# Desktop gantry soldering machine

## Who needs it
- Contract electronics assemblers who solder through-hole parts in small and medium lots, on two shifts, with changing operators.
- Hand soldering is slow and uneven. They want a bench machine with an iron on a gantry that feeds its own solder.

## What it must do
- Solder anywhere on boards up to 150 × 150 mm, from fixture-plate level to 70 mm above it.
- Keep soldering while the operator changes a finished board.
- Carry 10 kg of fixture and board per station, and 3 kg of tool payload on the vertical axis.
- Bring the iron to a joint from any direction within at least 300°.
- Move at 400 mm/s or more horizontally and 200 mm/s vertically; return to a joint within 0.1 mm.
- Press the tip on the joint with 2 to 5 N, at up to 450 °C.
- Feed 1 mm flux-cored wire, and keep its tip clean without the operator.

## Where it works
- On a bench: at most 1,050 mm wide, 850 mm deep and 900 mm high; under 70 kg.
- 230 V, at most 600 W.
- Solder splashes and flux fall around the work and must not reach the guides.

## What it must fit
- Existing fixtures, held by M4 screws on a 25 × 20 mm grid.
- Existing 9-pin teach pendants and USB sticks, plugged in at the front.

## Safety and service
- One push stops all motion and heating. Releasing the button must not restart anything.
- The iron must not drop when power fails.
- Fuses and terminals can be reached without dismantling an axis.

## Making it
- 300 machines a year.
- We are a small machine builder with machining, sheet-metal and assembly shops. Suppliers offer castings, mouldings, extrusions, printed parts, springs, coatings, circuit boards and standard motion parts.

# The design

## What the work asks of the machine

1. **Load cases.** A 10 kg fixture weighs about 100 N and may stand at the edge of its table. The X carriage with feeder and head is estimated at 9 kg; with the tool payload it is 12 kg. On the vertical axis about 2.5 kg of slide and head plus 3 kg of payload hang, or 54 N. That load must stay up without power.

## Soldering one board while another is changed

2. **Two tables under a fixed bridge.** One table would leave the iron idle during every change. A turntable with two fixtures would still need a Y motion. A moving bridge would have to accelerate the 12 kg carriage plus its own beam; a loaded table is only about 11.4 kg. So two tables slide in Y, and the bridge stands still.
   - Each table is 170 × 176 mm, centred 141 mm from the middle, which leaves 106 mm between them. Each has 63 M4 threads on the 25 × 20 grid. The table's own screws stand 37.5 mm from its middle along Y, midway between grid rows; at 25 mm they would take four of the places.
   - Y travel is 400 mm. At the front, a table's rear edge is 136 mm ahead of the Z cover, so the fixture is free to change.
   - X travel is 554 mm, from −292 to +262. The tables end at ±229. The rest on the left reaches the tip cleaner.

3. **A stiff, shallow frame.** Two side extrusions and three 15 × 40 mm cross bars carry the tables. If both loaded tables stood over one bar with hinged ends, it would sag 0.18 mm, which the sprung tip takes up. The columns are 30 × 95 mm hollow sections outside the base, each with four M6 screws and two dowels at each joint. With about 13 cm⁴ across their thin side and 417 mm between the screw groups, 60 N of drive force sways the bridge about 0.02 mm, joints taken as rigid.

## Fast across, safe downward

4. **Belts for X and Y.** A 10 mm lead screw would turn at 2,400 rpm for 400 mm/s. A 20-tooth, 3 mm pitch pulley moves 60 mm a turn and needs 400 rpm. The 57 mm stepper holds 1.2 N·m; half of that on the 9.55 mm pitch radius gives about 60 N. That accelerates 12 kg at 5 m/s².
   - One size 15 rail with two long carriages guides each axis. With all 12 kg taken at the R axis, 158 mm from the X rail, the moment is 18.6 N·m. Across the 15 mm rail that is about 620 N per carriage, against a 6.37 kN rating. A 100 N fixture at a table's edge, 98 mm from the Y rail, gives only 9.8 N·m.

5. **A screw for Z.** The brake gives 0.32 N·m. On the same belt pulley it would hold only 34 N, and the loaded axis would drop. On a 10 mm lead screw it holds 0.32 × 2π / 0.010 = 201 N against 54 N. The motor is rated at 220 N there, and 200 mm/s needs 1,200 rpm.

6. **Guides under a roof.** An open rail would collect solder. A fixed cover lies over each X and Y rail, and the saddle's arms pass round its edges. These gaps do not face upward, so no bellows are needed.

## Turning the iron about its own tip

7. **The tip on the R axis.** If the tip circled the axis, every change of direction would need X and Y corrections and extra travel. The tilt clamp's face leans 12°, so at 8.8° of tilt the tip lies on the axis.
   - A hardened pin ends the turn at ±172.3°, so the iron's lead and the wire tube wind less than half a turn either way.
   - The 42 mm stepper drives through 20:60 teeth and is rated at 0.6 N·m at the shaft. A 3.6 kg head and tool at 45 mm has 0.0073 kg·m²; reaching 600°/s in 0.15 s needs 0.51 N·m.
   - The shaft's bearings sit about 143 mm apart in a steel quill that reaches down to the head.

8. **A floating head.** A rigid head would turn every height error into force. The head slides 6 mm on a size 9 rail. It weighs about 5.8 N; a spring lifts 3.4 N at rest and 1.7 N at full stroke. The tip therefore presses with 2.4 to 4.1 N, before guide friction and the pull of lead and wire tube.

9. **Wire and cleaning.** A knurled 16 mm wheel and a sprung roller drive the wire. One turn a second feeds 50 mm/s. Two motor-driven brass brushes turn against each other at the left edge of the deck. The tip reaches them with 3.5 mm of X travel to spare, 0.5 mm short of the home switch.

## Power, stop and moving cables

10. **Electronics under the deck.** Supply, six drivers, motion card and interface board hang from one tray, terminals down. A timed safety relay sits on a short rail at the right wall. Eight screws remove the bottom cover and open every terminal in the base. The iron's controller is a separate case on the left column.
    - The stop button acts on the safety relay. This tells the motion card at once, and the card brakes every axis; 0.2 s later it drops two drive relays in series, the Z brake's coil and the heater's enable. With power cut at once, X, Y and R would coast, as they have no brakes. Braking 0.5 m/s at 5 m/s² takes 0.1 s, and R takes 0.15 s. Only a separate reset button brings them back.
    - Cables reach the carriage through the left column, the beam and a drag chain of 46 mm radius. One cable hangs in a U to the Z slide.

## Making 300 a year

- **Ten extruded sections, 6063-T6:** sides, columns, beam, fascia, lower strip, Y beds, saddles and covers. The Y beds alone use about 400 m a year. Screw ports and lips come with the section; the machining left is mainly rail and carriage seats, openings, holes and threads. The X saddle needs just 38 m a year, which is the weakest case for a die.
- **Milled 6061-T6:** Z unit, head, feeder and tables. Bores or grooves that must line up within a piece are cut in one set-up.
- **Laser-cut steel sheet, bent where needed:** deck, tray, Z cover, bottom cover and controller case, powder-coated or galvanised.
- **Turned or cut bar:** shafts, pins, posts and spacers. The R shaft starts as ground shafting.
- **Bought:** motors, rails, ball screw, belts, bearings, brushes, iron and electronics other than the interface board.

## Putting it together

1. Join the sides with the cross bars; add corner posts, feet and the left column.
2. Fit the finished fascia and the deck halves.
3. Slip the dowels of the beam, with its drive fitted, into the left column, then close the bridge with the right column.
4. Screw down the Y beds; fit belts, saddles, Y covers and tables, then the cleaner and the X cover.
5. Build the Z, R and feeder unit on the bench and screw it to the X saddle. Add chain, Z cover, head and iron.
6. Fit the controller, lift in the loaded tray from below, snap the safety relay onto its rail, and close the rear and bottom.

## Check against the brief

- Board area and height: met. From a table's middle the tip reaches at least 121 mm in X and 149 mm in Y each way; a board needs 75 mm. At its working tilt the tip can be anywhere from table level to 84 mm above it.
- Changing a board during soldering: missed until there is a guard. The two tables allow it, but the operator's hands could reach the hot iron and moving parts.
- 10 kg per table and 3 kg on Z: met by calculation for the drives, the brake and the X and Y rails; the other parts to be tested at full load. The cushion spring suits the light soldering head; a heavier tool needs another spring to keep the tip force.
- Direction: met, 344°.
- Speed: met by calculation, 500 mm/s in X and Y and 250 mm/s in Z; to be tested under load.
- Return within 0.1 mm: to be tested. A full motor step is 0.3 mm, so this relies on microstepping.
- Tip force: not yet shown. The 2.4 to 4.1 N leave only 0.4 N above the lower limit and 0.9 N below the upper one for friction and cable pull, to be measured on a scale; if they take more, the spring or the guide's preload must change. Tip at 450 °C: to be tested.
- 1 mm wire and tip cleaning: provided; to be tested over a shift.
- Two shifts: wear life is not shown; belts, brushes and moving cables need an endurance run.
- Size: met without the guard, about 920 × 746 × 810 mm, with the stop button and rear screw heads; to be checked with it.
- Mass: about 55 kg estimated, perhaps 60, without the guard. That leaves less than 10 kg for it; to be weighed together.
- Power: met. Drives take at most 24 V × 9 A = 216 W, the iron 200 W and small loads about 20 W, leaving over 160 W for losses.
- Splashes: met for solder falling on the X, Y and Z guides. The head's short guide is open, about 165 mm above the tip, so it is to be tested. Fine flux is kept out only by carriage wipers and bearing shields, so that need stays open; if a long run leaves deposits on the rails, the gaps need brush seals.
- Fixtures, pendant and USB: met for threads and sockets. All 63 grid threads of each table are free for fixtures. The pendants' pin assignment and signals are still to be asked of the buyer.
- Stop: drive power and the heater's enable are cut 0.2 s after the push, and a restart needs the reset button. The controller's mains feed stays live, so a faulty heater board could go on heating; a relay must cut that feed too. By calculation the card has braked X, Y and R within the 0.2 s. They have no brakes of their own and may coast if the card fails, so their stopping distance is to be tested both ways.
- Power failure: holding is met by calculation, the Z brake holds 201 N against 54 N. How far the iron sinks before the brake closes is to be measured.
- Service access: no axis has to be dismantled, but safe access is missed, as reaching the base's terminals means tipping a heavy machine. Before release it needs a tilting stand that carries it and locks it while tipped, and locks for the tables and the X carriage, which would otherwise slide; the stand's stability and the locks' places and loads are to be worked out.

There are two more weak spots. There is no guard between the operator's hands and the hot iron. Before release the machine must get an interlocked guard that keeps hands at one table away from the iron and moving parts while the iron works at the other or cleans its tip; reach distances, size and weight are to be worked out. There are no encoders, so a lost step shows only at the next homing, and joints may be missed until then. This stays open: the X, Y, Z and R motors need encoders that stop the work. None of the changes due before release is in the model yet: it lacks the tilting stand, the locks, the guard, the heater's relay and the encoders.

design.py (build123d, millimetres) builds the pieces and their assembly, and ends with product, the parts list, where each made piece names the folder of its shop programs. Part 1 of 5:

FILE: design.py
"""Desktop soldering robot: a fixed bridge with X, Z and R axes over two Y tables."""

import functools
import math
from collections import namedtuple

from build123d import *


X, Y, Z = Vector(1, 0, 0), Vector(0, 1, 0), Vector(0, 0, 1)
CUT = Mode.SUBTRACT


def grid(xs, ys, zs):
    """Every combination of the given coordinates; a number stands for a list of one."""
    xs, ys, zs = ([v] if isinstance(v, (int, float)) else v for v in (xs, ys, zs))
    return [Vector(x, y, z) for x in xs for y in ys for z in zs]


def pair(half, middle=0):
    return [middle - half, middle + half]


def row(count, pitch, middle=0):
    return [middle + pitch * (k - (count - 1) / 2) for k in range(count)]


def polar(radius, degrees):
    return Vector(radius * math.cos(math.radians(degrees)), radius * math.sin(math.radians(degrees)))


# ---- Metric threads (ISO 261), clearance holes (ISO 273) and heads (ISO 4762, 7380, 10642)
PITCH = {3: 0.5, 4: 0.7, 5: 0.8, 6: 1}
CLEAR = {3: 3.4, 4: 4.5, 5: 5.5, 6: 6.6}
COUNTERBORE = {3: 6.5, 4: 8, 5: 10, 6: 11}
CAP_HEAD = {3: (5.5, 2.5), 4: (7, 3), 5: (8.5, 4), 6: (10, 5)}  # diameter, key
LEAD_IN = 0.5
CLINCH = {3: (4.2, 6.3, 1.5), 4: (5.4, 7.9, 2)}  # self-clinching nuts and standoffs: hole, body, height
PRESS = 0.02  # interference of pressed pins, H7/s6
RUN = 0.05  # play of running and locating fits
DOWEL, DOWEL_PLAY = 4, 0.02  # ISO 2338: pressed into one piece, slipped into the other
STUD_D, STUD_L = 4, 12  # self-clinching studs
CLIP_W, CLIP_T, CLIP_REACH = 10, 1.2, 8  # nylon P-clips: band, and from the cable's side to the screw

# ---- Base: x across from the middle, y back from the nose, z up from the bench
BASE_W, BASE_D = 700, 735
BASE_Z, DECK_Z = 15, 135
SIDE_W, SIDE_WALL = 25, 3
INNER_X = BASE_W / 2 - SIDE_W
PANEL_T = 1.5  # deck, rear panel, Z cover and controller case
DECK_Y0, DECK_Y1 = 64, BASE_D - PANEL_T
T_SLOT_X, T_SLOT_W = INNER_X + 12, 6  # slot 6, for M4 slot nuts
PORT_X, PORT_ZS = INNER_X + SIDE_W / 2, (33, 88)  # screw ports of the side members
LEDGE_W, LEDGE_Z0, LEDGE_Z1 = 12, 16, 22
LEDGE_X = INNER_X - LEDGE_W / 2
CROSS_W, CROSS_H = 15, 40
CROSS_YS, CROSS_SCREW_ZS = (130, 350, 570), (102, 119)
FOOT_X, FOOT_YS, FOOT_D = 335, (100, 695), 30
BOTTOM_SCREW_YS, BOTTOM_FRONT_SCREWS = (145, 400, 650), grid(pair(150), 23, BASE_Z)
HARNESS_Y, HARNESS_Z, HARNESS_D = 649, 62, 30  # way from the base into the left column
MAINS_Y, MAINS_D, MAINS_HOLE = 608, 6, 12  # the 230 V leads keep to the left wall and have a way of their own
MAINS_CLIP_YS, MAINS_ZS = (160, 340, 520), (55, 85)
MAINS_CLIPS = grid(-INNER_X, MAINS_CLIP_YS, [z - MAINS_D / 2 - CLIP_REACH for z in MAINS_ZS])
RELAY_Y, RELAY_Z, RELAY_D = 700, 74, 118  # the safety relay on the right wall, and how far it stands out
RELAY_AT, RELAY_SCREWS = Plane((INNER_X, RELAY_Y, RELAY_Z), x_dir=Y, z_dir=-X).location, grid(INNER_X, pair(14, RELAY_Y), RELAY_Z)
SIDE_BOND, FASCIA_BOND, STRIP_BOND, DECK_STUD_Y = Vector(-INNER_X, 700, 110), Vector(-180, 10, 59.5), Vector(-150, 26, 50.2), 600  # earth points

FASCIA_WALL, CHEEK_T = 2.5, 3
FASCIA_X = BASE_W / 2 - CHEEK_T
SLOPE, NOSE_Z0, STRIP_Y = 42, 53, 15
NOSE_Z1 = DECK_Z - SLOPE
NOSE_PORTS, STRIP_PORTS = ((6, 59), (50, 129.5)), ((22, 19), (22, 50))
POST_D, POST_SCREW_ZS = 20, (49, 72)
POST_Y = DECK_Y0 - POST_D / 2
SLOPE_FACE = Plane((0, SLOPE / 2, DECK_Z - SLOPE / 2), x_dir=X, z_dir=(0, -1, 1))
STRIP_FACE = Plane((0, STRIP_Y, 35), x_dir=X, z_dir=-Y)
BUTTON_XS, STOP_X = [-136, *row(5, 46, 154)], 302
KEYPAD_X, KEYPAD_L, KEYPAD_W = -258.5, 101, 46
KEYPAD_SCREWS = grid(pair(57), pair(17), 0)
ROCKER_XS, ROCKER_CUT = (-280, -236), (28.5, 22)  # KCD4 cut-out
USB_X, USB_SCREWS = 226, grid(pair(14), 2, 0)
DSUB_X, DSUB_SCREWS, DSUB_WALL = 288.5, grid(pair(12.5), 2, 0), 1  # DE-9

# The electrics hang under the cross members, terminals down, over the bottom cover
TRAY_T, TRAY_X, TRAY_Y0, TRAY_Y1 = 1.5, 310, 118, 582
TRAY_TOP = DECK_Z - PANEL_T - CROSS_H
TRAY_Z, TRAY_SCREW_XS = TRAY_TOP - TRAY_T, pair(200)
DRIVERS, DRIVER_SCREWS = grid(row(6, 100), 445, TRAY_Z), grid(0, pair(56), 0)
SUPPLY_AT, SUPPLY_SCREWS = Vector(-190, 260, TRAY_Z), grid(pair(75), pair(25), 0)
STANDOFF_L = 10
CARD_AT, CARD_SCREWS = Vector(205, 260, TRAY_TOP - STANDOFF_L), grid(pair(80), pair(50), 0)
BOARD_L, BOARD_W, BOARD_T = 124, 110, 1.6
BOARD_AT, BOARD_SCREWS = Vector(20, 260, TRAY_TOP - STANDOFF_L), grid(pair(57), pair(50), 0)
BOARD_TERMINALS = {**dict(zip(("feed", "R", "Z", "X", "Y1", "Y2"), grid(row(6, 16), -47, 0))), "supply": Vector(-54, 15),
                   **dict(zip(("fan", "card", "reset", "stop", "heater", "brake", "signals", "brush"), grid((-47, -37, -27, -14, -1, 9, 27, 46), 49, 0)))}
REAR_FACE = Plane((0, BASE_D, 70), x_dir=-X, z_dir=Y)
INLET_X, INLET_SCREWS = 260, grid(pair(20), 0, 0)  # IEC 60320 C14
FAN_SCREWS, EARTH_STUD = grid(pair(25), pair(25), 0), Vector(210, -20, 0)

# ---- Bridge
COLUMN_W, COLUMN_D, COLUMN_Y, COLUMN_TOP = 30, 95, 590, 634
COLUMN_BAND, COLUMN_END_WALL, CAP_T = 9, 7, 2
COLUMN_X = BASE_W / 2 + COLUMN_W / 2
COLUMN_SCREW_YS, COLUMN_BASE_ZS, BEAM_PORT_ZS = (626, 672), (50, 112), (529, 627)
COLUMN_DOWELS = [Vector(BASE_W / 2, y, z) for y, z in zip(COLUMN_SCREW_YS, (122, 39))]
BEAM_DOWELS = grid(BASE_W / 2, 662, BEAM_PORT_ZS)
BUFFER_AT, BUFFER_D, BUFFER_L = Vector(BASE_W / 2, COLUMN_Y + COLUMN_END_WALL / 2, 566), 15, 10  # ends of the X travel
CAP_SCREWS = grid(0, pair((COLUMN_D - COLUMN_END_WALL) / 2), 0)
BEAM_Z0, BEAM_Z1, BEAM_HARNESS_Z = 523, 635, 556
X_COVER_Y, X_COVER_Z0, X_COVER_Z1 = 582, 534, 618
X_COVER_SCREWS = grid(pair(374), X_COVER_Y, (552, 600))
HATCH_X, HATCH_Z, HATCH_SCREWS = 302, 589, grid(pair(38), 0, (-58, 38))
CHAIN_Y, CHAIN_W, CHAIN_H, CHAIN_PITCH = 637, 40, 20, 45
CHAIN_X0, CHAIN_HEADINGS = -282, [0] * 10 + [20, 78, 134] + [180] * 5
CHAIN_TOP_Z = BEAM_Z1 + CHAIN_PITCH * sum(math.sin(math.radians(a)) for a in CHAIN_HEADINGS)
CHAIN_PIVOTS = [Vector(-14, CHAIN_H / 2), *(sum((polar(CHAIN_PITCH, a) for a in CHAIN_HEADINGS[:k]), Y * CHAIN_H / 2) for k in range(len(CHAIN_HEADINGS) + 1))]
CHAIN_PATH = CHAIN_PIVOTS[:1] + CHAIN_PIVOTS[11:15] + CHAIN_PIVOTS[-1:]
CHAIN_HOLE, CHAIN_HOLE_D, BUNDLE_D = Vector(-280, 642, BEAM_Z1), 18, 12
CHAIN_SCREW_Y = CHAIN_HOLE.Y - BUNDLE_D / 2 - CLIP_REACH
CHAIN_FIXED_SCREWS = grid((-266, -250), CHAIN_SCREW_Y, BEAM_Z1)

# ---- Belt axes: x along the travel, y across, z up from the bed's underside
FLOOR_T, SEAT_Z, SADDLE_Z = 4.5, 6, 22
SHOULDER_W, SHOULDER_H, SEAT_STOCK = 2.5, 2, 0.5  # the rail's seat and reference edge are milled in one pass
RAIL_Y, BELT_Y, SWITCH_Y = -10, 19, -33
BELT_W, BELT_Z, PULLEY_TEETH = 15, 13.9, 20
SADDLE_L, BAND_Z, OVERRUN = 126, 17.5, 3  # the rail runs on past the blocks' last place
MOTOR_PLATE_T, MOTOR_PLATE_SCREWS, TENSION = 6, grid(pair(34), pair(16), 0), 3
NEMA23_SCREWS, NEMA17_SCREWS = grid(pair(23.57), pair(23.57), 0), grid(pair(15.5), pair(15.5), 0)
CLAMP_L, CLAMP_Z, CLAMP_SCREWS = 51, 7, grid(pair(12), 23.5, 0)
ANVIL_T, ANVIL_Z0, ANVIL_Z1, ANVIL_SEAT, RAMP, SQUEEZE = 5.5, 8, 19.5, 25, 10, 0.15  # the anvil is a wedge, drawn up along a rib of the saddle
FLAG_X, FLAG_L, FLAG_T, FLAG_SCREWS, HOME_GAP = 15, 16, 0.8, grid(pair(4), -4.6, 0), 3  # home trips so far before the stop
SWITCH_SCREWS, SWITCH_LEAD, GROMMET_D = grid(6, pair(3.2), 0), Vector(22, 4.6, 7.5), 10
Rail = namedtuple("Rail", "width height pitch top gap block_w block_l holes deep sunk")
RAIL_15 = Rail(15, 10, 40, 16, 4, 32, 58.8, grid(pair(12.5), pair(12.5), 0), 4, 4.5)  # MGN15H
RAIL_12 = Rail(12, 8, 25, 13, 3, 27, 34.7, grid(pair(7.5), pair(10), 0), 3.5, 4.5)  # MGN12C
RAIL_9 = Rail(9, 6.5, 20, 10, 2, 20, 39.9, grid(pair(8), pair(7.5), 0), 3, 3.5)  # MGN9H
BLOCK_XS = pair(RAIL_15.block_l / 2 + 0.3)
BLOCK_SCREWS = [h + (x, RAIL_Y, 0) for x in BLOCK_XS for h in RAIL_15.holes]
BUMPER_D, BUMPER_H, POST_OD, POST_FOOT, POST_H, POST_SEAT = 26, 10, 13, 15, 21, 15
BeltForm = namedtuple("BeltForm", "pitch land back tooth")
HTD_3M, GT2 = BeltForm(3, 0.38, 0.8, 1.1), BeltForm(2, 0.25, 0.4, 0.7)
BELT_LINE = BELT_Y + PULLEY_TEETH * HTD_3M.pitch / math.tau  # pitch line of the clamped strand
CLAMP_FACE_Y, ANVIL_Y, GROOVE = BELT_LINE - HTD_3M.land, BELT_LINE + HTD_3M.back - SQUEEZE, 1.3
GROOVE_XS, ANVIL_SCREWS = row(17, HTD_3M.pitch), grid(pair(12), ANVIL_Y + ANVIL_T / 2, 0)

# name, place, middle and length of the travel, the load as drawn, idler, motor, the end that homes, and from the load to the saddle's middle
Module = namedtuple("Module", "name at middle travel pose idler motor home shift")
Y_AXIS_X, X_BED_Y, X_BED_Z, X_SHIFT = 141, 620, 573, 15
X_TRAVEL = BASE_W - 2 * BUFFER_L - SADDLE_L  # 500 for work, and the way to the cleaner
X_AXIS = Module("X", Plane((0, X_BED_Y, X_BED_Z), x_dir=X, z_dir=-Y).location, -X_SHIFT, X_TRAVEL, -6, -336, 306, -1, X_SHIFT)
Y1_AXIS, Y2_AXIS = (Module(name, Plane((x, 0, DECK_Z), x_dir=Y, z_dir=Z).location, 400, 400, 316, 88, 667, 1, 0) for name, x in (("Y1", -Y_AXIS_X), ("Y2", Y_AXIS_X)))

MODULE_W, MODULE_H, END_T = 112, 30, 3
BED_X0, BED_X1, BED_WALL_Z = 68, BASE_D - END_T, 14.5
BED_SCREW_YS, BED_SCREW_SEAT, BED_DOWELS = pair(33), FLOOR_T - 1, grid(CROSS_YS[::2], BELT_Y, FLOOR_T)
END_SCREWS, SILL_SCREWS, LID_SCREWS = grid(0, pair(43), 11.3), grid(0, pair(43), 4.4), grid(0, pair(52), 26)
Y_SADDLE_T, X_SADDLE_T = 5, 6.5
TABLE_L, TABLE_W, TABLE_T, TABLE_Z = 170, 176, 10, 33
TABLE_SCREWS = grid(pair(37.5), pair(63.5), 0)  # midway between rows of the grid
TABLE_GRID = grid(row(7, 25), row(9, 20), TABLE_T)

# ---- Z unit: x from its middle, y from the back plate's rear face, z from 500 above the bench
Z_UNIT_Y, Z_UNIT_Z = 576, 500
Z_COVER_W, Z_COVER_D, Z_COVER_Z0, Z_COVER_Z1, Z_COVER_R = 107, 155, -7, 310, 12
BACK_W, BACK_T, BACK_Z0, BACK_Z1, KEY_DEEP = Z_COVER_W - 2 * PANEL_T - RUN, 8, -7, 307, 1
KEYED_Y = KEY_DEEP - BACK_T
BACK_SCREW_ZS = (28, 124)
BACK_SCREWS, BACK_DOWELS = grid(pair(44), -BACK_T, BACK_SCREW_ZS), [Vector(x, 0, z) for x, z in zip(pair(28), BACK_SCREW_ZS)]
Z_COVER_SCREW_ZS = (20, 290)
Z_UP, Z_DOWN, Z_BUMPER_H = 10, 90, 4
SLIDE_Y, SLIDE_T, SLIDE_W, SLIDE_Z0, SLIDE_Z1, SLIDE_SEAT = KEYED_Y - RAIL_12.top, 9, 80, 95, 166, 4
FOOT_Z, THRUST_Z0 = SLIDE_Z0 - Z_DOWN - Z_BUMPER_H, SLIDE_Z1 + Z_UP + Z_BUMPER_H
Z_RAIL_L, Z_RAIL_Z, Z_BLOCK_ZS = 174, (FOOT_Z + THRUST_Z0) / 2, pair(18, (SLIDE_Z0 + SLIDE_Z1) / 2)
SLIDE_SCREWS = [Vector(h.Y, SLIDE_Y - SLIDE_T, z + h.X) for z in Z_BLOCK_ZS for h in RAIL_12.holes]
Z_FLAG_AT, Z_FLAG_RECESS = Vector(-22, SLIDE_Y, 157), 3.5
SCREW_Y, SCREW_LEAD = -45, 10
THRUST_Z1, MOUNT_Z, BRAKE_D, BRAKE_L = THRUST_Z0 + 15, 237.5, 48, 14
FOOT_SCREWS, THRUST_SCREWS, MOUNT_SCREWS = grid(row(3, 35), 0, (BACK_Z0 + FOOT_Z) / 2), grid(pair(17), 0, (THRUST_Z0 + THRUST_Z1) / 2), grid(pair(12), 0, MOUNT_Z - 4)
THRUST_CAP_T, THRUST_CAP_SCREWS = 3, grid(pair(15), pair(10, SCREW_Y), THRUST_Z1)
SPACER_L = 3.5
HOUSING_W, HOUSING_Z0, HOUSING_Z1, HOUSING_EAR = 53, 115, 145, 8
HOUSING_SCREWS = grid(pair(34.5), SLIDE_Y - SLIDE_T - HOUSING_EAR, (121, 138))
BALL_NUT_SCREWS = [polar(16, a) + (0, SCREW_Y, HOUSING_Z0) for a in (45, 135, 225, 315)]
R_Y, R_SHAFT_D, R_BODY_D, R_SHAFT_Z0, R_SHAFT_Z1, R_FLAT = -125, 10, 15, -70, 176, -120
QUILL_D, QUILL_BORE, QUILL_SEAT, QUILL_PRESS, QUILL_Z0 = 30, 20, 28, 0.04, -5
R_LOW_Z, R_TOP_Z, WAVE_H = QUILL_Z0 + 1, HOUSING_Z1 - 6, 0.9  # undersides of the two bearings, and the wave spring as fitted
R_TEETH, R_BELT_TEETH, R_BELT_W, R_PLATE_T = (60, 20), 84, 6, 3
R_PLATE_SCREWS = grid(pair(18), pair(10, R_Y), HOUSING_Z1)
R_PULLEY_Z, R_PULLEY_L = HOUSING_Z1 + SPACER_L, 16.5
R_VANE_Z, R_VANE_T, R_VANE_R, FINGER_R, FINGER_W = R_PULLEY_Z + R_PULLEY_L, 1.5, 23.5, 26.5, 3
R_STOP, R_STOP_L, R_STOP_SEAT, R_STOP_LUG = Vector(-26, R_Y, HOUSING_Z1), 30, 8, 4.5  # a hardened pin in a lug of the housing
R_SWING = round(180 - math.degrees(math.asin((FINGER_W + DOWEL) / 2 / -R_STOP.X)), 1)  # until the vane's finger meets the pin
R_FLATS = ((R_SHAFT_Z0 + 2, R_SHAFT_Z0 + 24), (R_VANE_Z - 8.5, R_SHAFT_Z1))
R_NECK_Z, R_RELIEF_Z = R_LOW_Z - 3, R_VANE_Z - 2.5
R_BRACKET_X, R_BRACKET_END, R_BRACKET_T, R_BRACKET_SCREWS = 30, 50, 3, grid(44.5, pair(5, R_Y - 3), HOUSING_Z1 + R_PLATE_T)
LOOP_D, LOOP_SPACER = 5, 15  # the slide's cable hangs in a U between two clips
LOOP_FIXED, LOOP_MOVING = Vector(-34.5, -BACK_T, 102), Vector(-HOUSING_W / 2, -108.5, 141)
BRACKET_T = 2.5
BRACKET_SCREWS, FEEDER_SCREWS = grid((-42, 32), 0, (170, 208)), grid((-120, -68), 0, (170, 208))
CHAIN_MOVING_SCREWS = grid((-18, -2), CHAIN_SCREW_Y - Z_UNIT_Y, CHAIN_TOP_Z - Z_UNIT_Z)
SHELF_HOLE, IRON_SOCKET, BIG_GROMMET_D = Vector(-88, 24, CHAIN_TOP_Z - Z_UNIT_Z), Vector(-115, 24, CHAIN_TOP_Z - Z_UNIT_Z), 20
Z_CABLE_HOLE, JUNCTION_AT, JUNCTION_SCREWS = Vector(-40, 0, 250), Vector(0, 0, 258), grid(pair(15), 0, 270)

# ---- Head: from the R axis, z from the underside of the top plate
HEAD_Z = 456
TOP_PLATE_L, TOP_PLATE_T, BOSS_H, HEAD_W, HEAD_REAR = 70, 9, 7, 30, 13
HUB_D, HUB_H, CUSHION, HUB_SET_ZS = 28, 27, 6, (-6, -15)
ROD_D, ROD_XS, ROD_SEAT = 8, pair(22), 1.5
LOW_PLATE_L, LOW_PLATE_T, LOW_PLATE_Z, SPRING_POCKET = 62, 12, -HUB_H - CUSHION, 13
CUSHION_RAIL_L, CUSHION_RAIL_Y, CUSHION_BLOCK_Z = 47, 13.5, -(HUB_H + CUSHION) / 2  # the cushion's guide lies behind the hub
YOKE_W, YOKE_Y = 36, CUSHION_RAIL_Y + RAIL_9.top + 3.5
YOKE_SCREWS = grid(pair(14), YOKE_Y, (TOP_PLATE_T / 2, LOW_PLATE_Z - LOW_PLATE_T / 2))
CUSHION_SCREWS = [Vector(h.Y, YOKE_Y, CUSHION_BLOCK_Z + h.X) for h in RAIL_9.holes]
PIVOT, TILT, TILT_PIN_R, TILT_PIN_D = Vector(5, -HEAD_W / 2, -52), 30, 9.5, 4
ARM_T, DISC_D, DISC_T = 5, 30, 5
IRON = Vector(-23, -36, 0)
HANDLE_D, HOLDER_D, COLLAR_D, HOLDER_FLAT = 20, 30, 38, 16
RIM_D, RIM_H = 23, 2  # the handle's rim seats in the holder and sets the tip's height
HOLDER_Z1, COLLAR_Z1, HOLDER_Z0, TIP_Z = -17, -74, -106, -200
HOLDER_SCREW_ZS, WING_Z, HOLDER_SET_Z, HOLDER_SET_ANGLE = (-84, -98), -99, -22, -110
NOZZLE_ROD, NOZZLE_ROD_D, NOZZLE_ROD_L = Vector(7, 12, -98), 4, 83  # from the iron's axis
SWIVEL, SWIVEL_L, NOZZLE_LEAN = Vector(-6.5, -28, -176), 13, 9
NOZZLE_SWING, NOZZLE_AIM = (-30.3, 24.6), 22  # from its lean: until it meets the iron, and as set for work
# The tilt clamp's face leans, so that the tip swings through the R axis; at WORK_TILT it lies on it
LEAN = 12
TIP_REACH = math.sqrt((IRON.X - PIVOT.X) ** 2 + (TIP_Z - PIVOT.Z) ** 2 - PIVOT.X**2)
WORK_TILT = math.degrees(math.atan2(PIVOT.X - IRON.X, PIVOT.Z - TIP_Z) - math.atan2(PIVOT.X, TIP_REACH))
CLAMP_FACE = Plane((PIVOT.X, (PIVOT.Y - IRON.Y) * polar(1, LEAN).X - polar(TIP_REACH, LEAN).Y, PIVOT.Z), x_dir=X, z_dir=(-Y).rotate(Axis.X, LEAN))
LEANED = Pos(CLAMP_FACE.origin) * Rot(X=LEAN) * Pos(-PIVOT)  # places what is drawn upright from PIVOT and IRON

# ---- Feeder: x from the body's left face, y from the plate's front, z from the motor's axis
FEEDER_AT = Vector(-116, -6, 152)  # in the Z unit
FEEDER_PLATE_T, FEEDER_W, FEEDER_D, FEEDER_Z0, FEEDER_Z1, FEEDER_STEP = 6, 57, 70, -69, 46, -46
FEEDER_WALL, FACE_T = 5, 4
FEEDER_BODY_SCREWS, FACE_SCREWS = grid((14, 43), 0, (35, -36)), grid((3.5, 53.5), -FEEDER_D, (21, -15))
FEED_Y, FEED_WHEEL_D, WIRE_D, BITE = -26, 16, 1, 0.2
WIRE_X, WIRE_Y = -10.5, FEED_Y - (FEED_WHEEL_D + WIRE_D) / 2
ROLLER_Y = WIRE_Y - WIRE_D / 2 + BITE - 6.5  # the gap is under the wire's size, so that the spring bears on the wire
GUIDE_STUD, CROSS_PIN_HOLE = 4, 2 - PRESS
ROCKER_Y, ROCKER_Z, ROCKER_D, RELEASE = -59, -27, 6, 11.1
LEVER_X, LEVER_SPRING_Z, ROCKER_PIN_XS = 41, -56, (-3.5, 26)
GAP_SCREW, GUIDE_ZS = Vector(12, ROCKER_Y - 5, -35), (38, 19)
OUTLET_Z0, OUTLET_Z1, OUTLET_SCREWS = -44, -27, grid(0, -26, (-31, -40))
SPOOL_AT, SPOOL_L = Vector(5, 0, 102), 78
LEAD_CLIP, FEED_MOTOR_HOLE, PLUG_WAY = Vector(-15, 0, -58), Vector(40, 0, 0), 22  # the motor's plug goes in from behind

# ---- Tip cleaner: from the middle of its front's lower edge
CLEANER_W, CLEANER_L, CLEANER_H, CLEANER_BEVEL, CLEANER_T = 83, 173, 82, 14, 1
CLEANER_BASE_T, CLEANER_SHIM_T = 4, 2
CLEANER_AT = Vector(-301.5, 395, DECK_Z + CLEANER_SHIM_T + CLEANER_BASE_T)
CLEANER_SCREWS = grid(-T_SLOT_X - CLEANER_AT.X, (-10, 190), 0)
SPARE_NUT = Vector(-T_SLOT_X, 335, DECK_Z - 2)
SLOT_STRIP_ENDS = (SPARE_NUT.Y - 6, DECK_Y1)  # left, up to the nut, and right
WALL_T, WALL_YS, WALL_SCREW_XS, HOOD_SCREW_ZS = 6, (85, 103, 167), pair(28), (15, 58)
GEAR_TEETH, GEAR_W, GEAR_L, BRUSH_Z, SPINDLE_D, TIE_Z = 22, 5, 11, 64, 4, 35
NIP_X, BRUSH_D, LIP_H = 13, 21.5, 15  # the brushes meet behind the tray's notch
CLEANER_WAY = Vector(-BASE_W / 2, HARNESS_Y, CLEANER_AT.Z + 20)  # its lead leaves the left column here
BRUSH_L, BRUSH_SET_Z, NOTCH_Z = 74, 3.5, 58
BRUSH_XS, CLEANER_LEAD = pair(GEAR_TEETH / 2, NIP_X), Vector(28, 0, 32)
BRUSH_MOTOR, BRUSH_MOTOR_SCREWS = Vector(BRUSH_XS[0], 0, BRUSH_Z - GEAR_TEETH), grid(pair(8.5), 0, 0)

# ---- Temperature controller: from its lower front corner at the column
CONTROLLER_AT = Vector(-BASE_W / 2 - COLUMN_W, 560, 132)
CASE_W, CASE_D, CASE_H, OVERLAY_T = 158, 150, 383, 1
CASE_MOUNTS, CASE_HARNESS, CASE_STUD = grid(0, 89, (30, 190, 350)), Vector(0, 89, 270), Vector(-CASE_W, 30, 160)
CASE_SCREW_YS, CASE_SCREW_ZS = (16, 136), (11, CASE_H - 11)
CASE_FEET = grid((-140, -18), (18, 130), 0)
CASE_FACE = Plane((-CASE_W / 2, 0, 0), x_dir=X, z_dir=-Y)
DISPLAY_AT, DISPLAY_WINDOW, KEYS = Vector(-3, 282, 0), (44, 17), grid(row(3, 25.5, -3), 246, 0)
DISPLAY_SCREWS, CASE_ROCKER = grid(pair(42, -3), (232, 298), 0), Vector(33, 141, 0)
CASE_BACK = Plane((-CASE_W / 2, CASE_D - PANEL_T, 0), x_dir=X, z_dir=-Y)
BACK_STUD, FUSES = Vector(-123, CASE_D, 150), grid((-35, -65), CASE_D, 150)
CASE_CLIP, PANEL_SCREWS = Vector(0, 59, 170), grid(pair(67, -1), 242, 0)
TRANSFORMER_AT, HEATER_AT, HEATER_SCREWS = Vector(0, 85, 0), Vector(-5, 250, 0), grid(pair(50), pair(75), 0)


# ======================================================================== features
def outline(*corners):
    """A face through corners (x, y), or (x, y, radius) where one is rounded."""
    points, runs = [Vector(c[0], c[1]) for c in corners], []
    for k, here in enumerate(points):
        radius = corners[k][2] if len(corners[k]) > 2 else 0
        back, on = (points[k - 1] - here).normalized(), (points[(k + 1) % len(points)] - here).normalized()
        half = math.radians(back.get_angle(on)) / 2
        reach = radius / math.tan(half) if radius else 0
        runs.append((here + back * reach, here + (back + on).normalized() * (radius / math.sin(half) - radius) if radius else None, here + on * reach))
    edges = []
    for (start, middle, end), after in zip(runs, runs[1:] + runs[:1]):
        if middle is not None:
            edges.append(Edge.make_three_point_arc(start, middle, end))
        if (after[0] - end).length > 1e-6:
            edges.append(Edge.make_line(end, after[0]))
    face = Face(Wire(edges))
    return face if face.normal_at().Z > 0 else -face


def rectangle(x0, x1, y0, y1, radius=0):
    return outline((x0, y0, radius), (x1, y0, radius), (x1, y1, radius), (x0, y1, radius))


def symmetric(*corners):
    """An outline from its right half, which is mirrored in x."""
    return outline(*corners, *((-c[0], *c[1:]) for c in reversed(corners)))


def beside(path, by):
    """The corners of a line that runs so far to the left of path."""
    ways = [(b - a).normalized() for a, b in zip(path, path[1:])]
    return [p + Z.cross(a + b) * (by / (1 + a.dot(b))) for p, a, b in zip(path, ways[:1] + ways, ways + ways[-1:])]


def folded(points, t, radius=None):
    """The section of a bent sheet: its outer face runs through points, the metal lies on the left."""
    radius = radius or t
    points, outer, inner = [Vector(*p) for p in points], [], []
    ways = [(b - a).normalized() for a, b in zip(points, points[1:])]
    for p, q, before, after in zip(points, beside(points, t), ways[:1] + ways, ways + ways[-1:]):
        turn = before.cross(after).Z
        bent = abs(turn) > 1e-6
        outer.append((p.X, p.Y, bent * (radius + t * (turn > 0))))
        inner.append((q.X, q.Y, bent * (radius + t * (turn < 0))))
    return outline(*outer, *inner[::-1])


def along(axis, face, start, end, mode=Mode.ADD):
    """Extrudes a section along X (drawn in y, z), Y (drawn in x, z) or Z (drawn in x, y)."""
    plane = Plane.YZ if axis == X else Plane.XZ if axis == Y else Plane.XY
    extrude(Pos(axis * start) * plane.location * face, amount=end - start, dir=axis, mode=mode)


def block(x0, x1, y0, y1, z0, z1, mode=Mode.ADD):
    with Locations((x0, y0, z0)):
        Box(x1 - x0, y1 - y0, z1 - z0, align=Align.MIN, mode=mode)


def aim(point, way):
    """The place whose -z points along way: a screw there goes that way into the work."""
    return Plane(point, z_dir=-Vector(way)).location


def aimed(points, way, shift=0):
    return [aim(p + Vector(way) * shift, way) for p in points]


def spun(*profile):
    """A solid of revolution about z through corners (radius, z)."""
    return Solid.revolve(Plane.XZ * outline(*profile), 360, Axis.Z)


def rod(d, z0, z1, bore=0):
    return spun((bore / 2, z0), (d / 2, z0), (d / 2, z1), (bore / 2, z1))


def set_in(solid, places, mode=Mode.ADD):
    add([place * solid for place in places], mode=mode)


def hole(points, way, *profile):
    """Holes from points along way, through corners (diameter, depth)."""
    set_in(spun((0, 0), *((d / 2, -deep) for d, deep in profile), *([(0, -profile[-1][1])] if profile[-1][0] else [])), aimed(points, way), CUT)


def drilled(points, way, d, depth, blind=False):
    hole(points, way, (d, 0), (d, depth), *[(0, depth + 0.3 * d)] * blind)


def bored(points, way, d, depth):
    hole(points, way, (d + 2 * LEAD_IN, 0), (d, LEAD_IN), (d, depth))


def tapped(points, way, d, depth):
    """A blind thread; the tap drill goes two pitches deeper."""
    core, deep = d - PITCH[d], depth + 2 * PITCH[d]
    hole(points, way, (d, 0), (d, depth), (core, depth), (core, deep), (0, deep + 0.3 * core))


def tapped_through(points, way, d, thickness):
    drilled(points, way, d, thickness)


def cleared(points, way, d, thickness):
    drilled(points, way, CLEAR[d], thickness)


def counterbored(points, way, d, thickness, depth):
    hole(points, way, (COUNTERBORE[d], 0), (COUNTERBORE[d], depth), (CLEAR[d], depth), (CLEAR[d], thickness))


def clinch_holes(points, way, d, thickness):
    drilled(points, way, CLINCH[d][0], thickness)


def countersunk(points, way, d, thickness):
    hole(points, way, (2.24 * d, 0), (CLEAR[d], 1.12 * d - CLEAR[d] / 2), (CLEAR[d], thickness))


def slot(x, y, length, width, upright=False):
    """A slot whose end centres lie length apart."""
    a, b = (width / 2, (length + width) / 2) if upright else ((length + width) / 2, width / 2)
    return rectangle(x - a, x + a, y - b, y + b, width / 2)


def circle(x, y, d):
    return Face(Wire.make_circle(d / 2, Plane((x, y, 0))))


def hexagon(flats):
    return outline(*(tuple(polar(flats / math.sqrt(3), 60 * k))[:2] for k in range(6)))


def moved(points, by):
    return [p + by for p in points]


def on(plane, points):
    return [plane.from_local_coords(p) for p in points]


def window(plane, face, depth):
    """Cuts an opening drawn on a panel's front."""
    extrude(plane * face, amount=depth, dir=-plane.z_dir, mode=CUT)


def centred(at, length, width, radius=0):
    return rectangle(at.X - length / 2, at.X + length / 2, at.Y - width / 2, at.Y + width / 2, radius)


def rail_holes(rail, length, middle=0):
    return row(int((length - 12) // rail.pitch) + 1, rail.pitch, middle)


def rail_length(module):
    return round(module.travel + 2 * (RAIL_15.block_l + OVERRUN))


def rail_xs(module):
    return rail_holes(RAIL_15, rail_length(module), module.middle + module.shift)


def bumper_xs(module):
    return pair((module.travel + SADDLE_L + BUMPER_D) / 2, module.middle)


def dowel_seats(points, way, depth, blind=False):
    drilled(points, way, DOWEL - PRESS, depth, blind)


def dowel_holes(points, way, depth):
    drilled(points, way, DOWEL + DOWEL_PLAY, depth)


def switch_place(module):
    return Pos(module.middle + module.home * (module.travel / 2 + FLAG_X + FLAG_L / 2 - HOME_GAP), SWITCH_Y, FLOOR_T) * Rot(Z=90 - 90 * module.home)


def points_at(place, points):
    return [(place * Pos(p)).position for p in points]


def switch_lead(module, points):
    """Points (x, z) of the way that a home switch's lead takes, from its tower beside the rail."""
    return points_at(switch_place(module), [Vector(x, module.home * SWITCH_LEAD.Y, z) for x, z in points])


def switch_hole(module):
    return switch_lead(module, [(SWITCH_LEAD.X - 1, 0)])


def belt_span(form, small, large, teeth):
    """Centre distance of two pulleys in a belt of so many teeth, and the slant of its strands."""
    r1, r2 = (n * form.pitch / math.tau for n in (large, small))
    span = form.pitch * teeth / 2
    for _ in range(40):
        slant = math.asin((r1 - r2) / span)
        span = (form.pitch * teeth - math.pi * (r1 + r2) - 2 * slant * (r1 - r2)) / (2 * math.cos(slant))
    return span, slant


R_SPAN, R_SLANT = belt_span(GT2, R_TEETH[1], R_TEETH[0], R_BELT_TEETH)
R_MOTOR_Y = R_Y + R_SPAN
Z_SWITCH = Plane((Z_FLAG_AT.X, -BACK_T, Z_FLAG_AT.Z + Z_UP), x_dir=-Z, z_dir=-Y).location
Z_FLAG = Plane(Z_FLAG_AT - Y * Z_FLAG_RECESS, x_dir=-Z, z_dir=-Y).location
R_SWITCH = Plane((R_BRACKET_X, R_Y, R_VANE_Z + R_VANE_T / 2), x_dir=-Y, z_dir=-X).location


# ======================================================================== base
def side_member(hand):
    """Extrusion with a T-slot on top, two screw ports and a ledge for the bottom cover."""
    x0, x1, lip, neck = INNER_X, BASE_W / 2, DECK_Z - 2, T_SLOT_W / 2
    with BuildPart() as side:
        with BuildSketch() as section:
            add(outline((x0 - LEDGE_W, LEDGE_Z0), (x0, LEDGE_Z0), (x0, BASE_Z), (x1, BASE_Z, 1), (x1, DECK_Z, 1.5), (T_SLOT_X + neck, DECK_Z), (T_SLOT_X + neck, lip), (T_SLOT_X + 5.5, lip), (T_SLOT_X + 5.5, lip - 4.5),
                        (T_SLOT_X - 5.5, lip - 4.5), (T_SLOT_X - 5.5, lip), (T_SLOT_X - neck, lip), (T_SLOT_X - neck, DECK_Z), (x0, DECK_Z), (x0, LEDGE_Z1), (x0 - LEDGE_W, LEDGE_Z1)))
            for z0, z1 in ((LEDGE_Z1, PORT_ZS[0] - 1.5), (PORT_ZS[0] + 1.5, PORT_ZS[1] - 1.5), (PORT_ZS[1] + 1.5, lip - 7)):
                add(rectangle(x0 + SIDE_WALL, x1 - SIDE_WALL, z0, z1, 1), mode=CUT)
            with Locations(*[(PORT_X, z) for z in PORT_ZS]):
                Circle(5.5)
                Circle(2.5, mode=CUT)
        along(Y, section.face(), DECK_Y0, DECK_Y1)
        for y, way in ((DECK_Y0, Y), (DECK_Y1, -Y)):
            tapped_through(grid(PORT_X, y, PORT_ZS), way, 6, 15)
        drilled(grid(x1, CROSS_YS, CROSS_SCREW_ZS), -X, COUNTERBORE[6], SIDE_WALL)
        cleared(grid(x0, CROSS_YS, CROSS_SCREW_ZS), X, 6, SIDE_WALL)
        drilled(grid(x0, COLUMN_SCREW_YS, COLUMN_BASE_ZS), X, COUNTERBORE[6], SIDE_WALL)
        cleared(grid(x1, COLUMN_SCREW_YS, COLUMN_BASE_ZS), -X, 6, SIDE_WALL)
        tapped_through(grid(FOOT_X, FOOT_YS, BASE_Z), Z, 5, LEDGE_Z1 - BASE_Z)
        tapped_through(grid(LEDGE_X, BOTTOM_SCREW_YS, LEDGE_Z0), Z, 4, LEDGE_Z1 - LEDGE_Z0)
        dowel_holes(COLUMN_DOWELS, -X, SIDE_WALL)
        if hand < 0:
            drilled([Vector(x0, HARNESS_Y, HARNESS_Z)], X, HARNESS_D, SIDE_W)
            drilled([Vector(x0, MAINS_Y, MAINS_ZS[0])], X, MAINS_HOLE, SIDE_W)
            tapped_through(moved(MAINS_CLIPS + [SIDE_BOND], X * 2 * x0), X, 4, SIDE_WALL)
            mirror(side.part, Plane.YZ, mode=Mode.REPLACE)
        else:
            tapped_through(RELAY_SCREWS, X, 4, SIDE_WALL)
    return side.part


def make_left_side():
    return side_member(-1)


def make_right_side():
    return side_member(1)


def make_cross_member():
    top = DECK_Z - PANEL_T
    with BuildPart() as bar:
        block(-INNER_X, INNER_X, -CROSS_W / 2, CROSS_W / 2, top - CROSS_H, top)
        for hand in (-1, 1):
            tapped(grid(hand * INNER_X, 0, CROSS_SCREW_ZS), X * -hand, 6, 15)
            tapped(grid(pair(BED_SCREW_YS[1], hand * Y_AXIS_X), 0, top), -Z, 5, 12)
        dowel_seats(grid(pair(Y_AXIS_X, -BELT_Y), 0, top), -Z, 10.5, blind=True)
        tapped(grid(TRAY_SCREW_XS, 0, TRAY_TOP), Z, 4, 8)
    return bar.part


def make_corner_post():
    with BuildPart() as post:
        block(INNER_X, FASCIA_X, DECK_Y0 - POST_D, DECK_Y0, PORT_ZS[0] - 10, PORT_ZS[1] + 10)
        counterbored(grid(PORT_X, DECK_Y0 - POST_D, PORT_ZS), Y, 6, POST_D, 6.5)
        tapped(grid(FASCIA_X, POST_Y, POST_SCREW_ZS), -X, 4, 9)
    return post.part


def make_fascia():
    t, mitre = FASCIA_WALL, FASCIA_WALL * math.tan(math.radians(22.5))
    with BuildPart() as fascia:
        along(X, outline((DECK_Y0, DECK_Z), (SLOPE, DECK_Z, 2), (0, NOSE_Z1, 2), (0, NOSE_Z0, 1), (26, NOSE_Z0), (26, NOSE_Z0 + t), (10, NOSE_Z0 + t, 1), (10, NOSE_Z0 + 10, 3), (t, NOSE_Z0 + 10, 1),
                         (t, NOSE_Z1 - mitre), (SLOPE + mitre, DECK_Z - t), (46, DECK_Z - t), (46, DECK_Z - 9.5, 3), (54, DECK_Z - 9.5, 3), (54, DECK_Z - t, 1), (DECK_Y0, DECK_Z - t)), -FASCIA_X, FASCIA_X)
        inward = -SLOPE_FACE.z_dir
        drilled(on(SLOPE_FACE, grid(BUTTON_XS, 0, 0)), inward, 19.2, t)
        drilled(on(SLOPE_FACE, grid(STOP_X, 0, 0)), inward, 16.2, t)
        window(SLOPE_FACE, centred(X * KEYPAD_X, KEYPAD_L + 0.5, KEYPAD_W + 0.5, 3.5), t)
        cleared(on(SLOPE_FACE, moved(KEYPAD_SCREWS, X * KEYPAD_X)), inward, 3, t)
        tapped([FASCIA_BOND], -Y, 3, 6.5)
        for hand in (-1, 1):
            tapped([Vector(hand * FASCIA_X, y, z) for y, z in NOSE_PORTS], X * -hand, 4, 9)
    return fascia.part


def dsub_outline(grow):
    """The D of a DE-9 socket's nose."""
    return Pos(0, 2) * symmetric((7.4 + grow, -4 - grow, 2.2), (8.7 + grow, 4 + grow, 2.2))


def make_lower_strip():
    t, back = FASCIA_WALL, STRIP_Y + FASCIA_WALL
    with BuildPart() as strip:
        along(X, outline((STRIP_Y, BASE_Z), (back, BASE_Z), (back, LEDGE_Z0), (28, LEDGE_Z0), (28, LEDGE_Z1), (back, LEDGE_Z1), (back, NOSE_Z0 - 5.5), (26, NOSE_Z0 - 5.5), (26, NOSE_Z0), (STRIP_Y, NOSE_Z0)), -FASCIA_X, FASCIA_X)
        for x in ROCKER_XS:
            window(STRIP_FACE, centred(X * x, *ROCKER_CUT, 1.6), t)
        window(STRIP_FACE, centred(Vector(USB_X, 2), 16, 16, 2.2), t)
        window(STRIP_FACE, Pos(DSUB_X, 0) * dsub_outline(1.8), t)  # passes the plug's shell
        window(STRIP_FACE.offset(-DSUB_WALL), centred(Vector(DSUB_X, 2), 35, 14, 2.2), t)  # the flange is let in from behind
        tapped([STRIP_BOND], -Y, 3, 6.5)
        cleared(on(STRIP_FACE, moved(USB_SCREWS, X * USB_X) + moved(DSUB_SCREWS, X * DSUB_X)), Y, 3, t)
        tapped_through(moved(BOTTOM_FRONT_SCREWS, Z), Z, 4, LEDGE_Z1 - LEDGE_Z0)
        for hand in (-1, 1):
            tapped([Vector(hand * FASCIA_X, y, z) for y, z in STRIP_PORTS], X * -hand, 3, 8)
    return strip.part


def make_cheek():
    with BuildPart() as cheek:
        along(X, outline((DECK_Y0, DECK_Z), (SLOPE, DECK_Z, 2), (0, NOSE_Z1, 2), (0, NOSE_Z0, 1), (STRIP_Y, NOSE_Z0), (STRIP_Y, BASE_Z), (DECK_Y0, BASE_Z)), 0, CHEEK_T)
        cleared([Vector(0, y, z) for y, z in NOSE_PORTS] + grid(0, POST_Y, POST_SCREW_ZS), X, 4, CHEEK_T)
        cleared([Vector(0, y, z) for y, z in STRIP_PORTS], X, 3, CHEEK_T)
    return cheek.part


def make_deck_half():
    """One piece serves left and right, turned over; its openings lie under the Y bed."""
    with BuildPart() as deck:
        along(Z, rectangle(0.4, INNER_X - 0.3, DECK_Y0 + 0.3, DECK_Y1 - 0.3, 1), -PANEL_T / 2, PANEL_T / 2)
        along(Z, centred(Vector(Y_AXIS_X, Y1_AXIS.motor), 100, 92, 4), -PANEL_T, PANEL_T, CUT)
        drilled(grid(pair(BELT_Y, Y_AXIS_X), Y1_AXIS.idler, PANEL_T), -Z, 16, 2 * PANEL_T)
        drilled(grid(pair(BELT_Y, Y_AXIS_X), [p.X for p in BED_DOWELS], PANEL_T), -Z, CLEAR[5], 2 * PANEL_T)
        drilled(grid(Y_AXIS_X, DECK_STUD_Y, PANEL_T), -Z, STUD_D, 2 * PANEL_T)
        cleared(grid(pair(BED_SCREW_YS[1], Y_AXIS_X), CROSS_YS, PANEL_T), -Z, 5, 2 * PANEL_T)
    return deck.part


def make_bottom_cover():
    """Eight screws take it off, and lay every terminal and fuse of the base open."""
    with BuildPart() as cover:
        along(Z, rectangle(0.5 - INNER_X, INNER_X - 0.5, STRIP_Y + 3, DECK_Y1 - 0.5, 2), BASE_Z, LEDGE_Z0)
        cleared(grid(pair(LEDGE_X), BOTTOM_SCREW_YS, BASE_Z) + BOTTOM_FRONT_SCREWS, Z, 4, LEDGE_Z0 - BASE_Z)
        for p in grid(pair(FOOT_X), FOOT_YS, 0):
            along(Z, centred(p, FOOT_D + 4, FOOT_D + 4, 4), BASE_Z, LEDGE_Z0, CUT)
        for x in row(16, 25):  # air inlet
            along(Z, slot(x, 110, 60, 5, upright=True), BASE_Z, LEDGE_Z0, CUT)
    return cover.part


DRIVER_NUTS = [p + at + Z * TRAY_T for at in DRIVERS for p in DRIVER_SCREWS]
BOARD_POSTS = moved(CARD_SCREWS, CARD_AT) + moved(BOARD_SCREWS, BOARD_AT)


def make_tray():
    """Screwed up against the three cross members."""
    rim = TRAY_TOP - 14
    with BuildPart() as tray:
        along(Y, folded([(TRAY_X, rim), (TRAY_X, TRAY_TOP), (-TRAY_X, TRAY_TOP), (-TRAY_X, rim)], TRAY_T), TRAY_Y0, TRAY_Y1)
        cleared(grid(TRAY_SCREW_XS, CROSS_YS, TRAY_Z) + moved(SUPPLY_SCREWS, SUPPLY_AT), Z, 4, TRAY_T)
        clinch_holes(DRIVER_NUTS + moved(BOARD_POSTS, Z * STANDOFF_L), -Z, 3, TRAY_T)
        for at, length, width in ((CARD_AT, 140, 80), (BOARD_AT, 90, 80), (SUPPLY_AT, 120, 80), *[(Vector(x, 172), 160, 36) for x in row(3, 195)]):  # lets the warm air up
            along(Z, centred(at, length, width, 8), TRAY_Z, TRAY_TOP, CUT)
    return tray.part


def make_rear_panel():
    """Its upper flange carries the deck's rear edge."""
    top, flange = DECK_Z - PANEL_T, INNER_X - LEDGE_W - 2
    with BuildPart() as panel:
        along(X, folded([(BASE_D - 14, LEDGE_Z0), (BASE_D, LEDGE_Z0), (BASE_D, top), (BASE_D - 14, top)], PANEL_T), -flange, flange)
        along(Y, symmetric((flange, LEDGE_Z0 + 5), (flange + 2, LEDGE_Z0 + 5), (flange + 2, BASE_Z), (BASE_W / 2, BASE_Z, 2), (BASE_W / 2, DECK_Z, 2), (flange + 2, DECK_Z), (flange + 2, top - 5), (flange, top - 5)), DECK_Y1, BASE_D)
        cleared(grid(pair(PORT_X), BASE_D, PORT_ZS), -Y, 6, PANEL_T)
        window(REAR_FACE, centred(X * INLET_X, 27.5, 32, 2), PANEL_T)
        cleared(on(REAR_FACE, moved(INLET_SCREWS, X * INLET_X) + FAN_SCREWS), -Y, 3, PANEL_T)
        drilled(on(REAR_FACE, [EARTH_STUD]), -Y, STUD_D, PANEL_T)
        for y in row(7, 7.5):  # the fan's grille
            window(REAR_FACE, slot(0, y, 2 * math.sqrt(27**2 - y * y) - 4.5, 4.5), PANEL_T)
    return panel.part


def make_interface_board():
    with BuildPart() as board:
        along(Z, centred(Vector(), BOARD_L, BOARD_W), 0, BOARD_T)
        drilled(BOARD_SCREWS, Z, 3.2, BOARD_T)
    return board.part


# ======================================================================== bridge
def column(hand):
    """Hollow extrusion; two thick bands of its inner wall take the M6 screws."""
    x0, x1, y0, y1 = BASE_W / 2, BASE_W / 2 + COLUMN_W, COLUMN_Y, COLUMN_Y + COLUMN_D
    front, rear = COLUMN_SCREW_YS
    mount_y = CONTROLLER_AT.Y + CASE_MOUNTS[0].Y
    with BuildPart() as post:
        with BuildSketch() as section:
            add(rectangle(x0, x1, y0, y1, 1))
            add(outline((x0 + 3, y0 + COLUMN_END_WALL, 1), (x1 - 2.5, y0 + COLUMN_END_WALL, 1), (x1 - 2.5, mount_y - 5), (x1 - 7, mount_y - 5, 1), (x1 - 7, mount_y + 5, 1), (x1 - 2.5, mount_y + 5), (x1 - 2.5, y1 - COLUMN_END_WALL, 1),
                        (x0 + COLUMN_BAND, y1 - COLUMN_END_WALL), (x0 + COLUMN_BAND, rear - 6, 1), (x0 + 3, rear - 6), (x0 + 3, front + 6), (x0 + COLUMN_BAND, front + 6, 1), (x0 + COLUMN_BAND, front - 6, 1), (x0 + 3, front - 6)), mode=CUT)
            for y in (y0 + 24, y1 - 24):
                add(rectangle(x0, x0 + 0.8, y - 1.5, y + 1.5), mode=CUT)
        along(Z, section.face(), BASE_Z, COLUMN_TOP)
        tapped_through(grid(x0, COLUMN_SCREW_YS, COLUMN_BASE_ZS), X, 6, COLUMN_BAND)
        cleared(grid(x0, COLUMN_SCREW_YS, BEAM_PORT_ZS), X, 6, COLUMN_BAND)
        drilled(grid(x1, COLUMN_SCREW_YS, BEAM_PORT_ZS), -X, COUNTERBORE[6], 2.5)
        tapped_through([Vector(p.X, y0, p.Z) for p in X_COVER_SCREWS if p.X > 0], Y, 4, COLUMN_END_WALL)
        tapped(moved(CAP_SCREWS, Vector(COLUMN_X, (y0 + y1) / 2, COLUMN_TOP)), -Z, 3, 7)
        dowel_seats(COLUMN_DOWELS, X, COLUMN_BAND)
        dowel_holes(BEAM_DOWELS, X, 3)
        tapped([BUFFER_AT], X, 4, 8)
        if hand < 0:
            drilled(grid(x0, HARNESS_Y, (HARNESS_Z, BEAM_HARNESS_Z)), X, HARNESS_D, 3)
            drilled([Vector(x0, MAINS_Y, MAINS_ZS[0])], X, MAINS_HOLE, 3)
            drilled([Vector(x0, CLEANER_WAY.Y, CLEANER_WAY.Z)], X, GROMMET_D, 3)
            drilled([Vector(x1, mount_y, CONTROLLER_AT.Z + CASE_HARNESS.Z)], -X, BIG_GROMMET_D + 8, 7)
            tapped_through([Vector(x1, mount_y, CONTROLLER_AT.Z + p.Z) for p in CASE_MOUNTS], -X, 5, 7)
            mirror(post.part, Plane.YZ, mode=Mode.REPLACE)
    return post.part


def make_left_column():
    return column(-1)


def make_right_column():
    return column(1)


def make_column_cap():
    with BuildPart() as cap:
        along(Z, centred(Vector(), COLUMN_W, COLUMN_D, 1), 0, CAP_T)
        cleared(CAP_SCREWS, Z, 3, CAP_T)
    return cap.part


SEAT_YS = (RAIL_Y - RAIL_15.width / 2, RAIL_Y + RAIL_15.width / 2 + 0.5)

def rail_seat(x0, x1):
    """The rail is pushed against the shoulder before its screws are tightened."""
    edge, far = SEAT_YS
    along(X, outline((edge - SHOULDER_W, FLOOR_T), (far, FLOOR_T), (far, SEAT_Z), (edge, SEAT_Z), (edge, SEAT_Z + SHOULDER_H), (edge - SHOULDER_W, SEAT_Z + SHOULDER_H)), x0, x1)


def drive_openings(module):
    """What a bed needs for rail, motor, idler and home switch."""
    tapped_through(grid(rail_xs(module), RAIL_Y, SEAT_Z), -Z, 3, SEAT_Z)
    along(Z, slot(module.motor, BELT_Y, 2 * TENSION, 26), 0, FLOOR_T, CUT)
    for p in MOTOR_PLATE_SCREWS:
        along(Z, slot(module.motor + p.X, BELT_Y + p.Y, 2 * TENSION, CLEAR[4]), 0, FLOOR_T, CUT)
    drilled(grid(module.idler, BELT_Y, FLOOR_T), -Z, 6.1, FLOOR_T)
    tapped_through(points_at(switch_place(module), SWITCH_SCREWS), -Z, 3, FLOOR_T)
    drilled(switch_hole(module), -Z, GROMMET_D, FLOOR_T)


def make_beam():
    """A channel for rail and belt, open to the front, and behind it a box for the motor."""
    low, high = BEAM_Z0 - X_BED_Z, BEAM_Z1 - X_BED_Z
    front, rear, boss = X_BED_Y - COLUMN_Y, X_BED_Y - COLUMN_Y - COLUMN_D, X_BED_Y - BEAM_DOWELS[0].Y + 4.5
    ports = [(z - X_BED_Z, X_BED_Y - y) for z in BEAM_PORT_ZS for y in COLUMN_SCREW_YS]
    (a, near), (_, far), (b, _), _ = ports
    with BuildPart() as beam:
        with BuildSketch() as section:
            add(outline((low, rear, 1), (high, rear, 1), (high, front), (high - 2, front), (high - 2, front - 3), (high - 5, front - 3), (high - 5, front), (high - 10, front), (high - 10, front - 5.5), (high - 3, front - 5.5), (high - 3, FLOOR_T, 1),
                        (low + 3.5, FLOOR_T, 1), (low + 3.5, front), (low, front)))
            add(outline((a + 6, 0), (b - 6, 0), (b - 6, near - 6, 2), (high - 3, near - 6), (high - 3, boss), (b - 6, boss, 2), (b - 6, rear + 2.5),
                        (a + 6, rear + 2.5), (a + 6, boss, 2), (low + 3, boss), (low + 3, near - 6), (a + 6, near - 6, 2)), mode=CUT)
            with Locations(*ports):
                Circle(2.5, mode=CUT)
        along(X, section.face(), -BASE_W / 2, BASE_W / 2)
        rail_seat(-BASE_W / 2, BASE_W / 2)
        local = X_AXIS.at.inverse()
        for hand in (-1, 1):
            tapped_through([Vector(hand * BASE_W / 2, *p) for p in ports], X * -hand, 6, 14)
            dowel_seats(points_at(local, [Vector(hand * p.X, p.Y, p.Z) for p in BEAM_DOWELS]), X * -hand, 7.5, blind=True)
        drive_openings(X_AXIS)
        along(Z, rectangle(HATCH_X - 42, HATCH_X + 46, -13, b - 6, 4.5), rear, rear + 2.5, CUT)
        tapped(points_at(local, moved(HATCH_SCREWS, Vector(HATCH_X, COLUMN_Y + COLUMN_D, HATCH_Z))), Z, 3, 6)
        tapped_through(points_at(local, CHAIN_FIXED_SCREWS), -Y, 4, BEAM_Z1 - BEAM_PORT_ZS[1])
        drilled(points_at(local, [CHAIN_HOLE]), -Y, CHAIN_HOLE_D, 3)
    return beam.part


def make_motor_hatch():
    with BuildPart() as hatch:
        along(Y, rectangle(-47, 47, -64, 44, 3), 0, CAP_T)
        cleared(HATCH_SCREWS, Y, 3, CAP_T)
        for z in row(5, 10):
            along(Y, slot(0, z, 50, 4), 0, CAP_T, CUT)
    return hatch.part


def make_x_cover():
    """Bevelled strip; two ribs bear on the columns under its screws."""
    half, deep, middle = (X_COVER_Z1 - X_COVER_Z0) / 2, COLUMN_Y - X_COVER_Y, (X_COVER_Z0 + X_COVER_Z1) / 2
    rib = X_COVER_SCREWS[1].Z - middle
    flutes = [c for z in row(4, 5, 10) for c in ((z - 0.6, 0), (z, 0.4), (z + 0.6, 0))]
    with BuildPart() as cover:
        section = symmetric(*flutes, (half - 11, 0), (half, deep - 3), (half, deep), (half - 2, deep), (half - 2, deep - 1.7), (half - 11.5, 2), (rib + 4, 2), (rib + 4, deep), (rib - 4, deep), (rib - 4, 2))
        along(X, Pos(X_COVER_Y, middle) * Rot(Z=-90) * section, -COLUMN_X - COLUMN_W / 2, COLUMN_X + COLUMN_W / 2)
        cleared(X_COVER_SCREWS, Y, 4, deep)
    return cover.part


BLOCK_EDGE = RAIL_Y - RAIL_15.block_w / 2
BAND_YS = (BLOCK_EDGE - SHOULDER_W, BLOCK_EDGE + RAIL_15.block_w + 0.5)


def block_seat(module):
    """The notch in a saddle's band: its floor and shoulder take the two blocks, and its end walls meet the stops."""
    return rectangle(*pair(RAIL_15.block_l + 1.5, module.shift), BLOCK_EDGE, BAND_YS[1] + 3, 2.2)


def pulley_relief(start, end):
    return rectangle(start, end, BAND_YS[1] + 0.5, BELT_Y + 13, 4.5)


X_RELIEFS, X_RELIEF, Y_RELIEFS, Y_RELIEF = [pulley_relief(-SADDLE_L, -26), pulley_relief(26, SADDLE_L)], 3, [pulley_relief(48, SADDLE_L)], 1.5  # pass over idler and pulley
EAR_END, Y_PAD_W = SADDLE_L / 2 - X_SHIFT, 11


def on_ramp(z):
    return ANVIL_Y + ANVIL_T + (ANVIL_Z1 - z) * math.tan(math.radians(RAMP)), z


def saddle_features(module, top):
    along(X, outline(on_ramp(SADDLE_Z), on_ramp(ANVIL_Z0), (38.7, ANVIL_Z0), (38.7, BED_WALL_Z + 1.5), (43, BED_WALL_Z + 1.5), (43, SADDLE_Z)), *pair(SADDLE_L / 2, module.shift))
    hole(moved(ANVIL_SCREWS, Z * top), -Z, (6.5, 0), (6.5, top - ANVIL_SEAT), (3.8, top - ANVIL_SEAT), (3.8, top - SADDLE_Z))  # the screws float with the wedge
    block(*pair(SADDLE_L / 2, module.shift), *BAND_YS, BAND_Z, SADDLE_Z)
    along(Z, block_seat(module), BAND_Z, SADDLE_Z, CUT)
    countersunk(moved(moved(BLOCK_SCREWS, X * module.shift) + CLAMP_SCREWS, Z * top), -Z, 3, top - SADDLE_Z)
    tapped_through(moved(FLAG_SCREWS, Vector(module.home * FLAG_X, SWITCH_Y, top)), -Z, 3, top - SADDLE_Z)


def make_x_saddle():
    """Two ears pass above and below the cover and carry the Z unit, left of the blocks' middle so that the tip reaches the cleaner."""
    top, face, neck = SADDLE_Z + X_SADDLE_T, X_BED_Y - Z_UNIT_Y, X_BED_Y - COLUMN_Y + 1
    low, high = X_COVER_Z0 - X_BED_Z - 1, X_COVER_Z1 - X_BED_Z + 1
    with BuildPart() as saddle:
        along(X, outline((low - 5, SADDLE_Z), (high + 5, SADDLE_Z), (high + 5, neck), (high + 10, neck), (high + 10, face), (high, face), (high, top, 0.5), (low, top, 0.5), (low, face), (low - 10, face), (low - 10, neck), (low - 5, neck)), *pair(SADDLE_L / 2, X_SHIFT))
        block(EAR_END, SADDLE_L, low - 10, high + 10, top, face, CUT)
        saddle_features(X_AXIS, top)
        tapped([Vector(p.X, p.Z + Z_UNIT_Z - X_BED_Z, face) for p in BACK_SCREWS], -Z, 4, 9.2)
        dowel_seats([Vector(p.X, p.Z + Z_UNIT_Z - X_BED_Z, face) for p in BACK_DOWELS], -Z, 6.5, blind=True)
        for relief in X_RELIEFS:
            along(Z, relief, SADDLE_Z, SADDLE_Z + X_RELIEF, CUT)
    return saddle.part
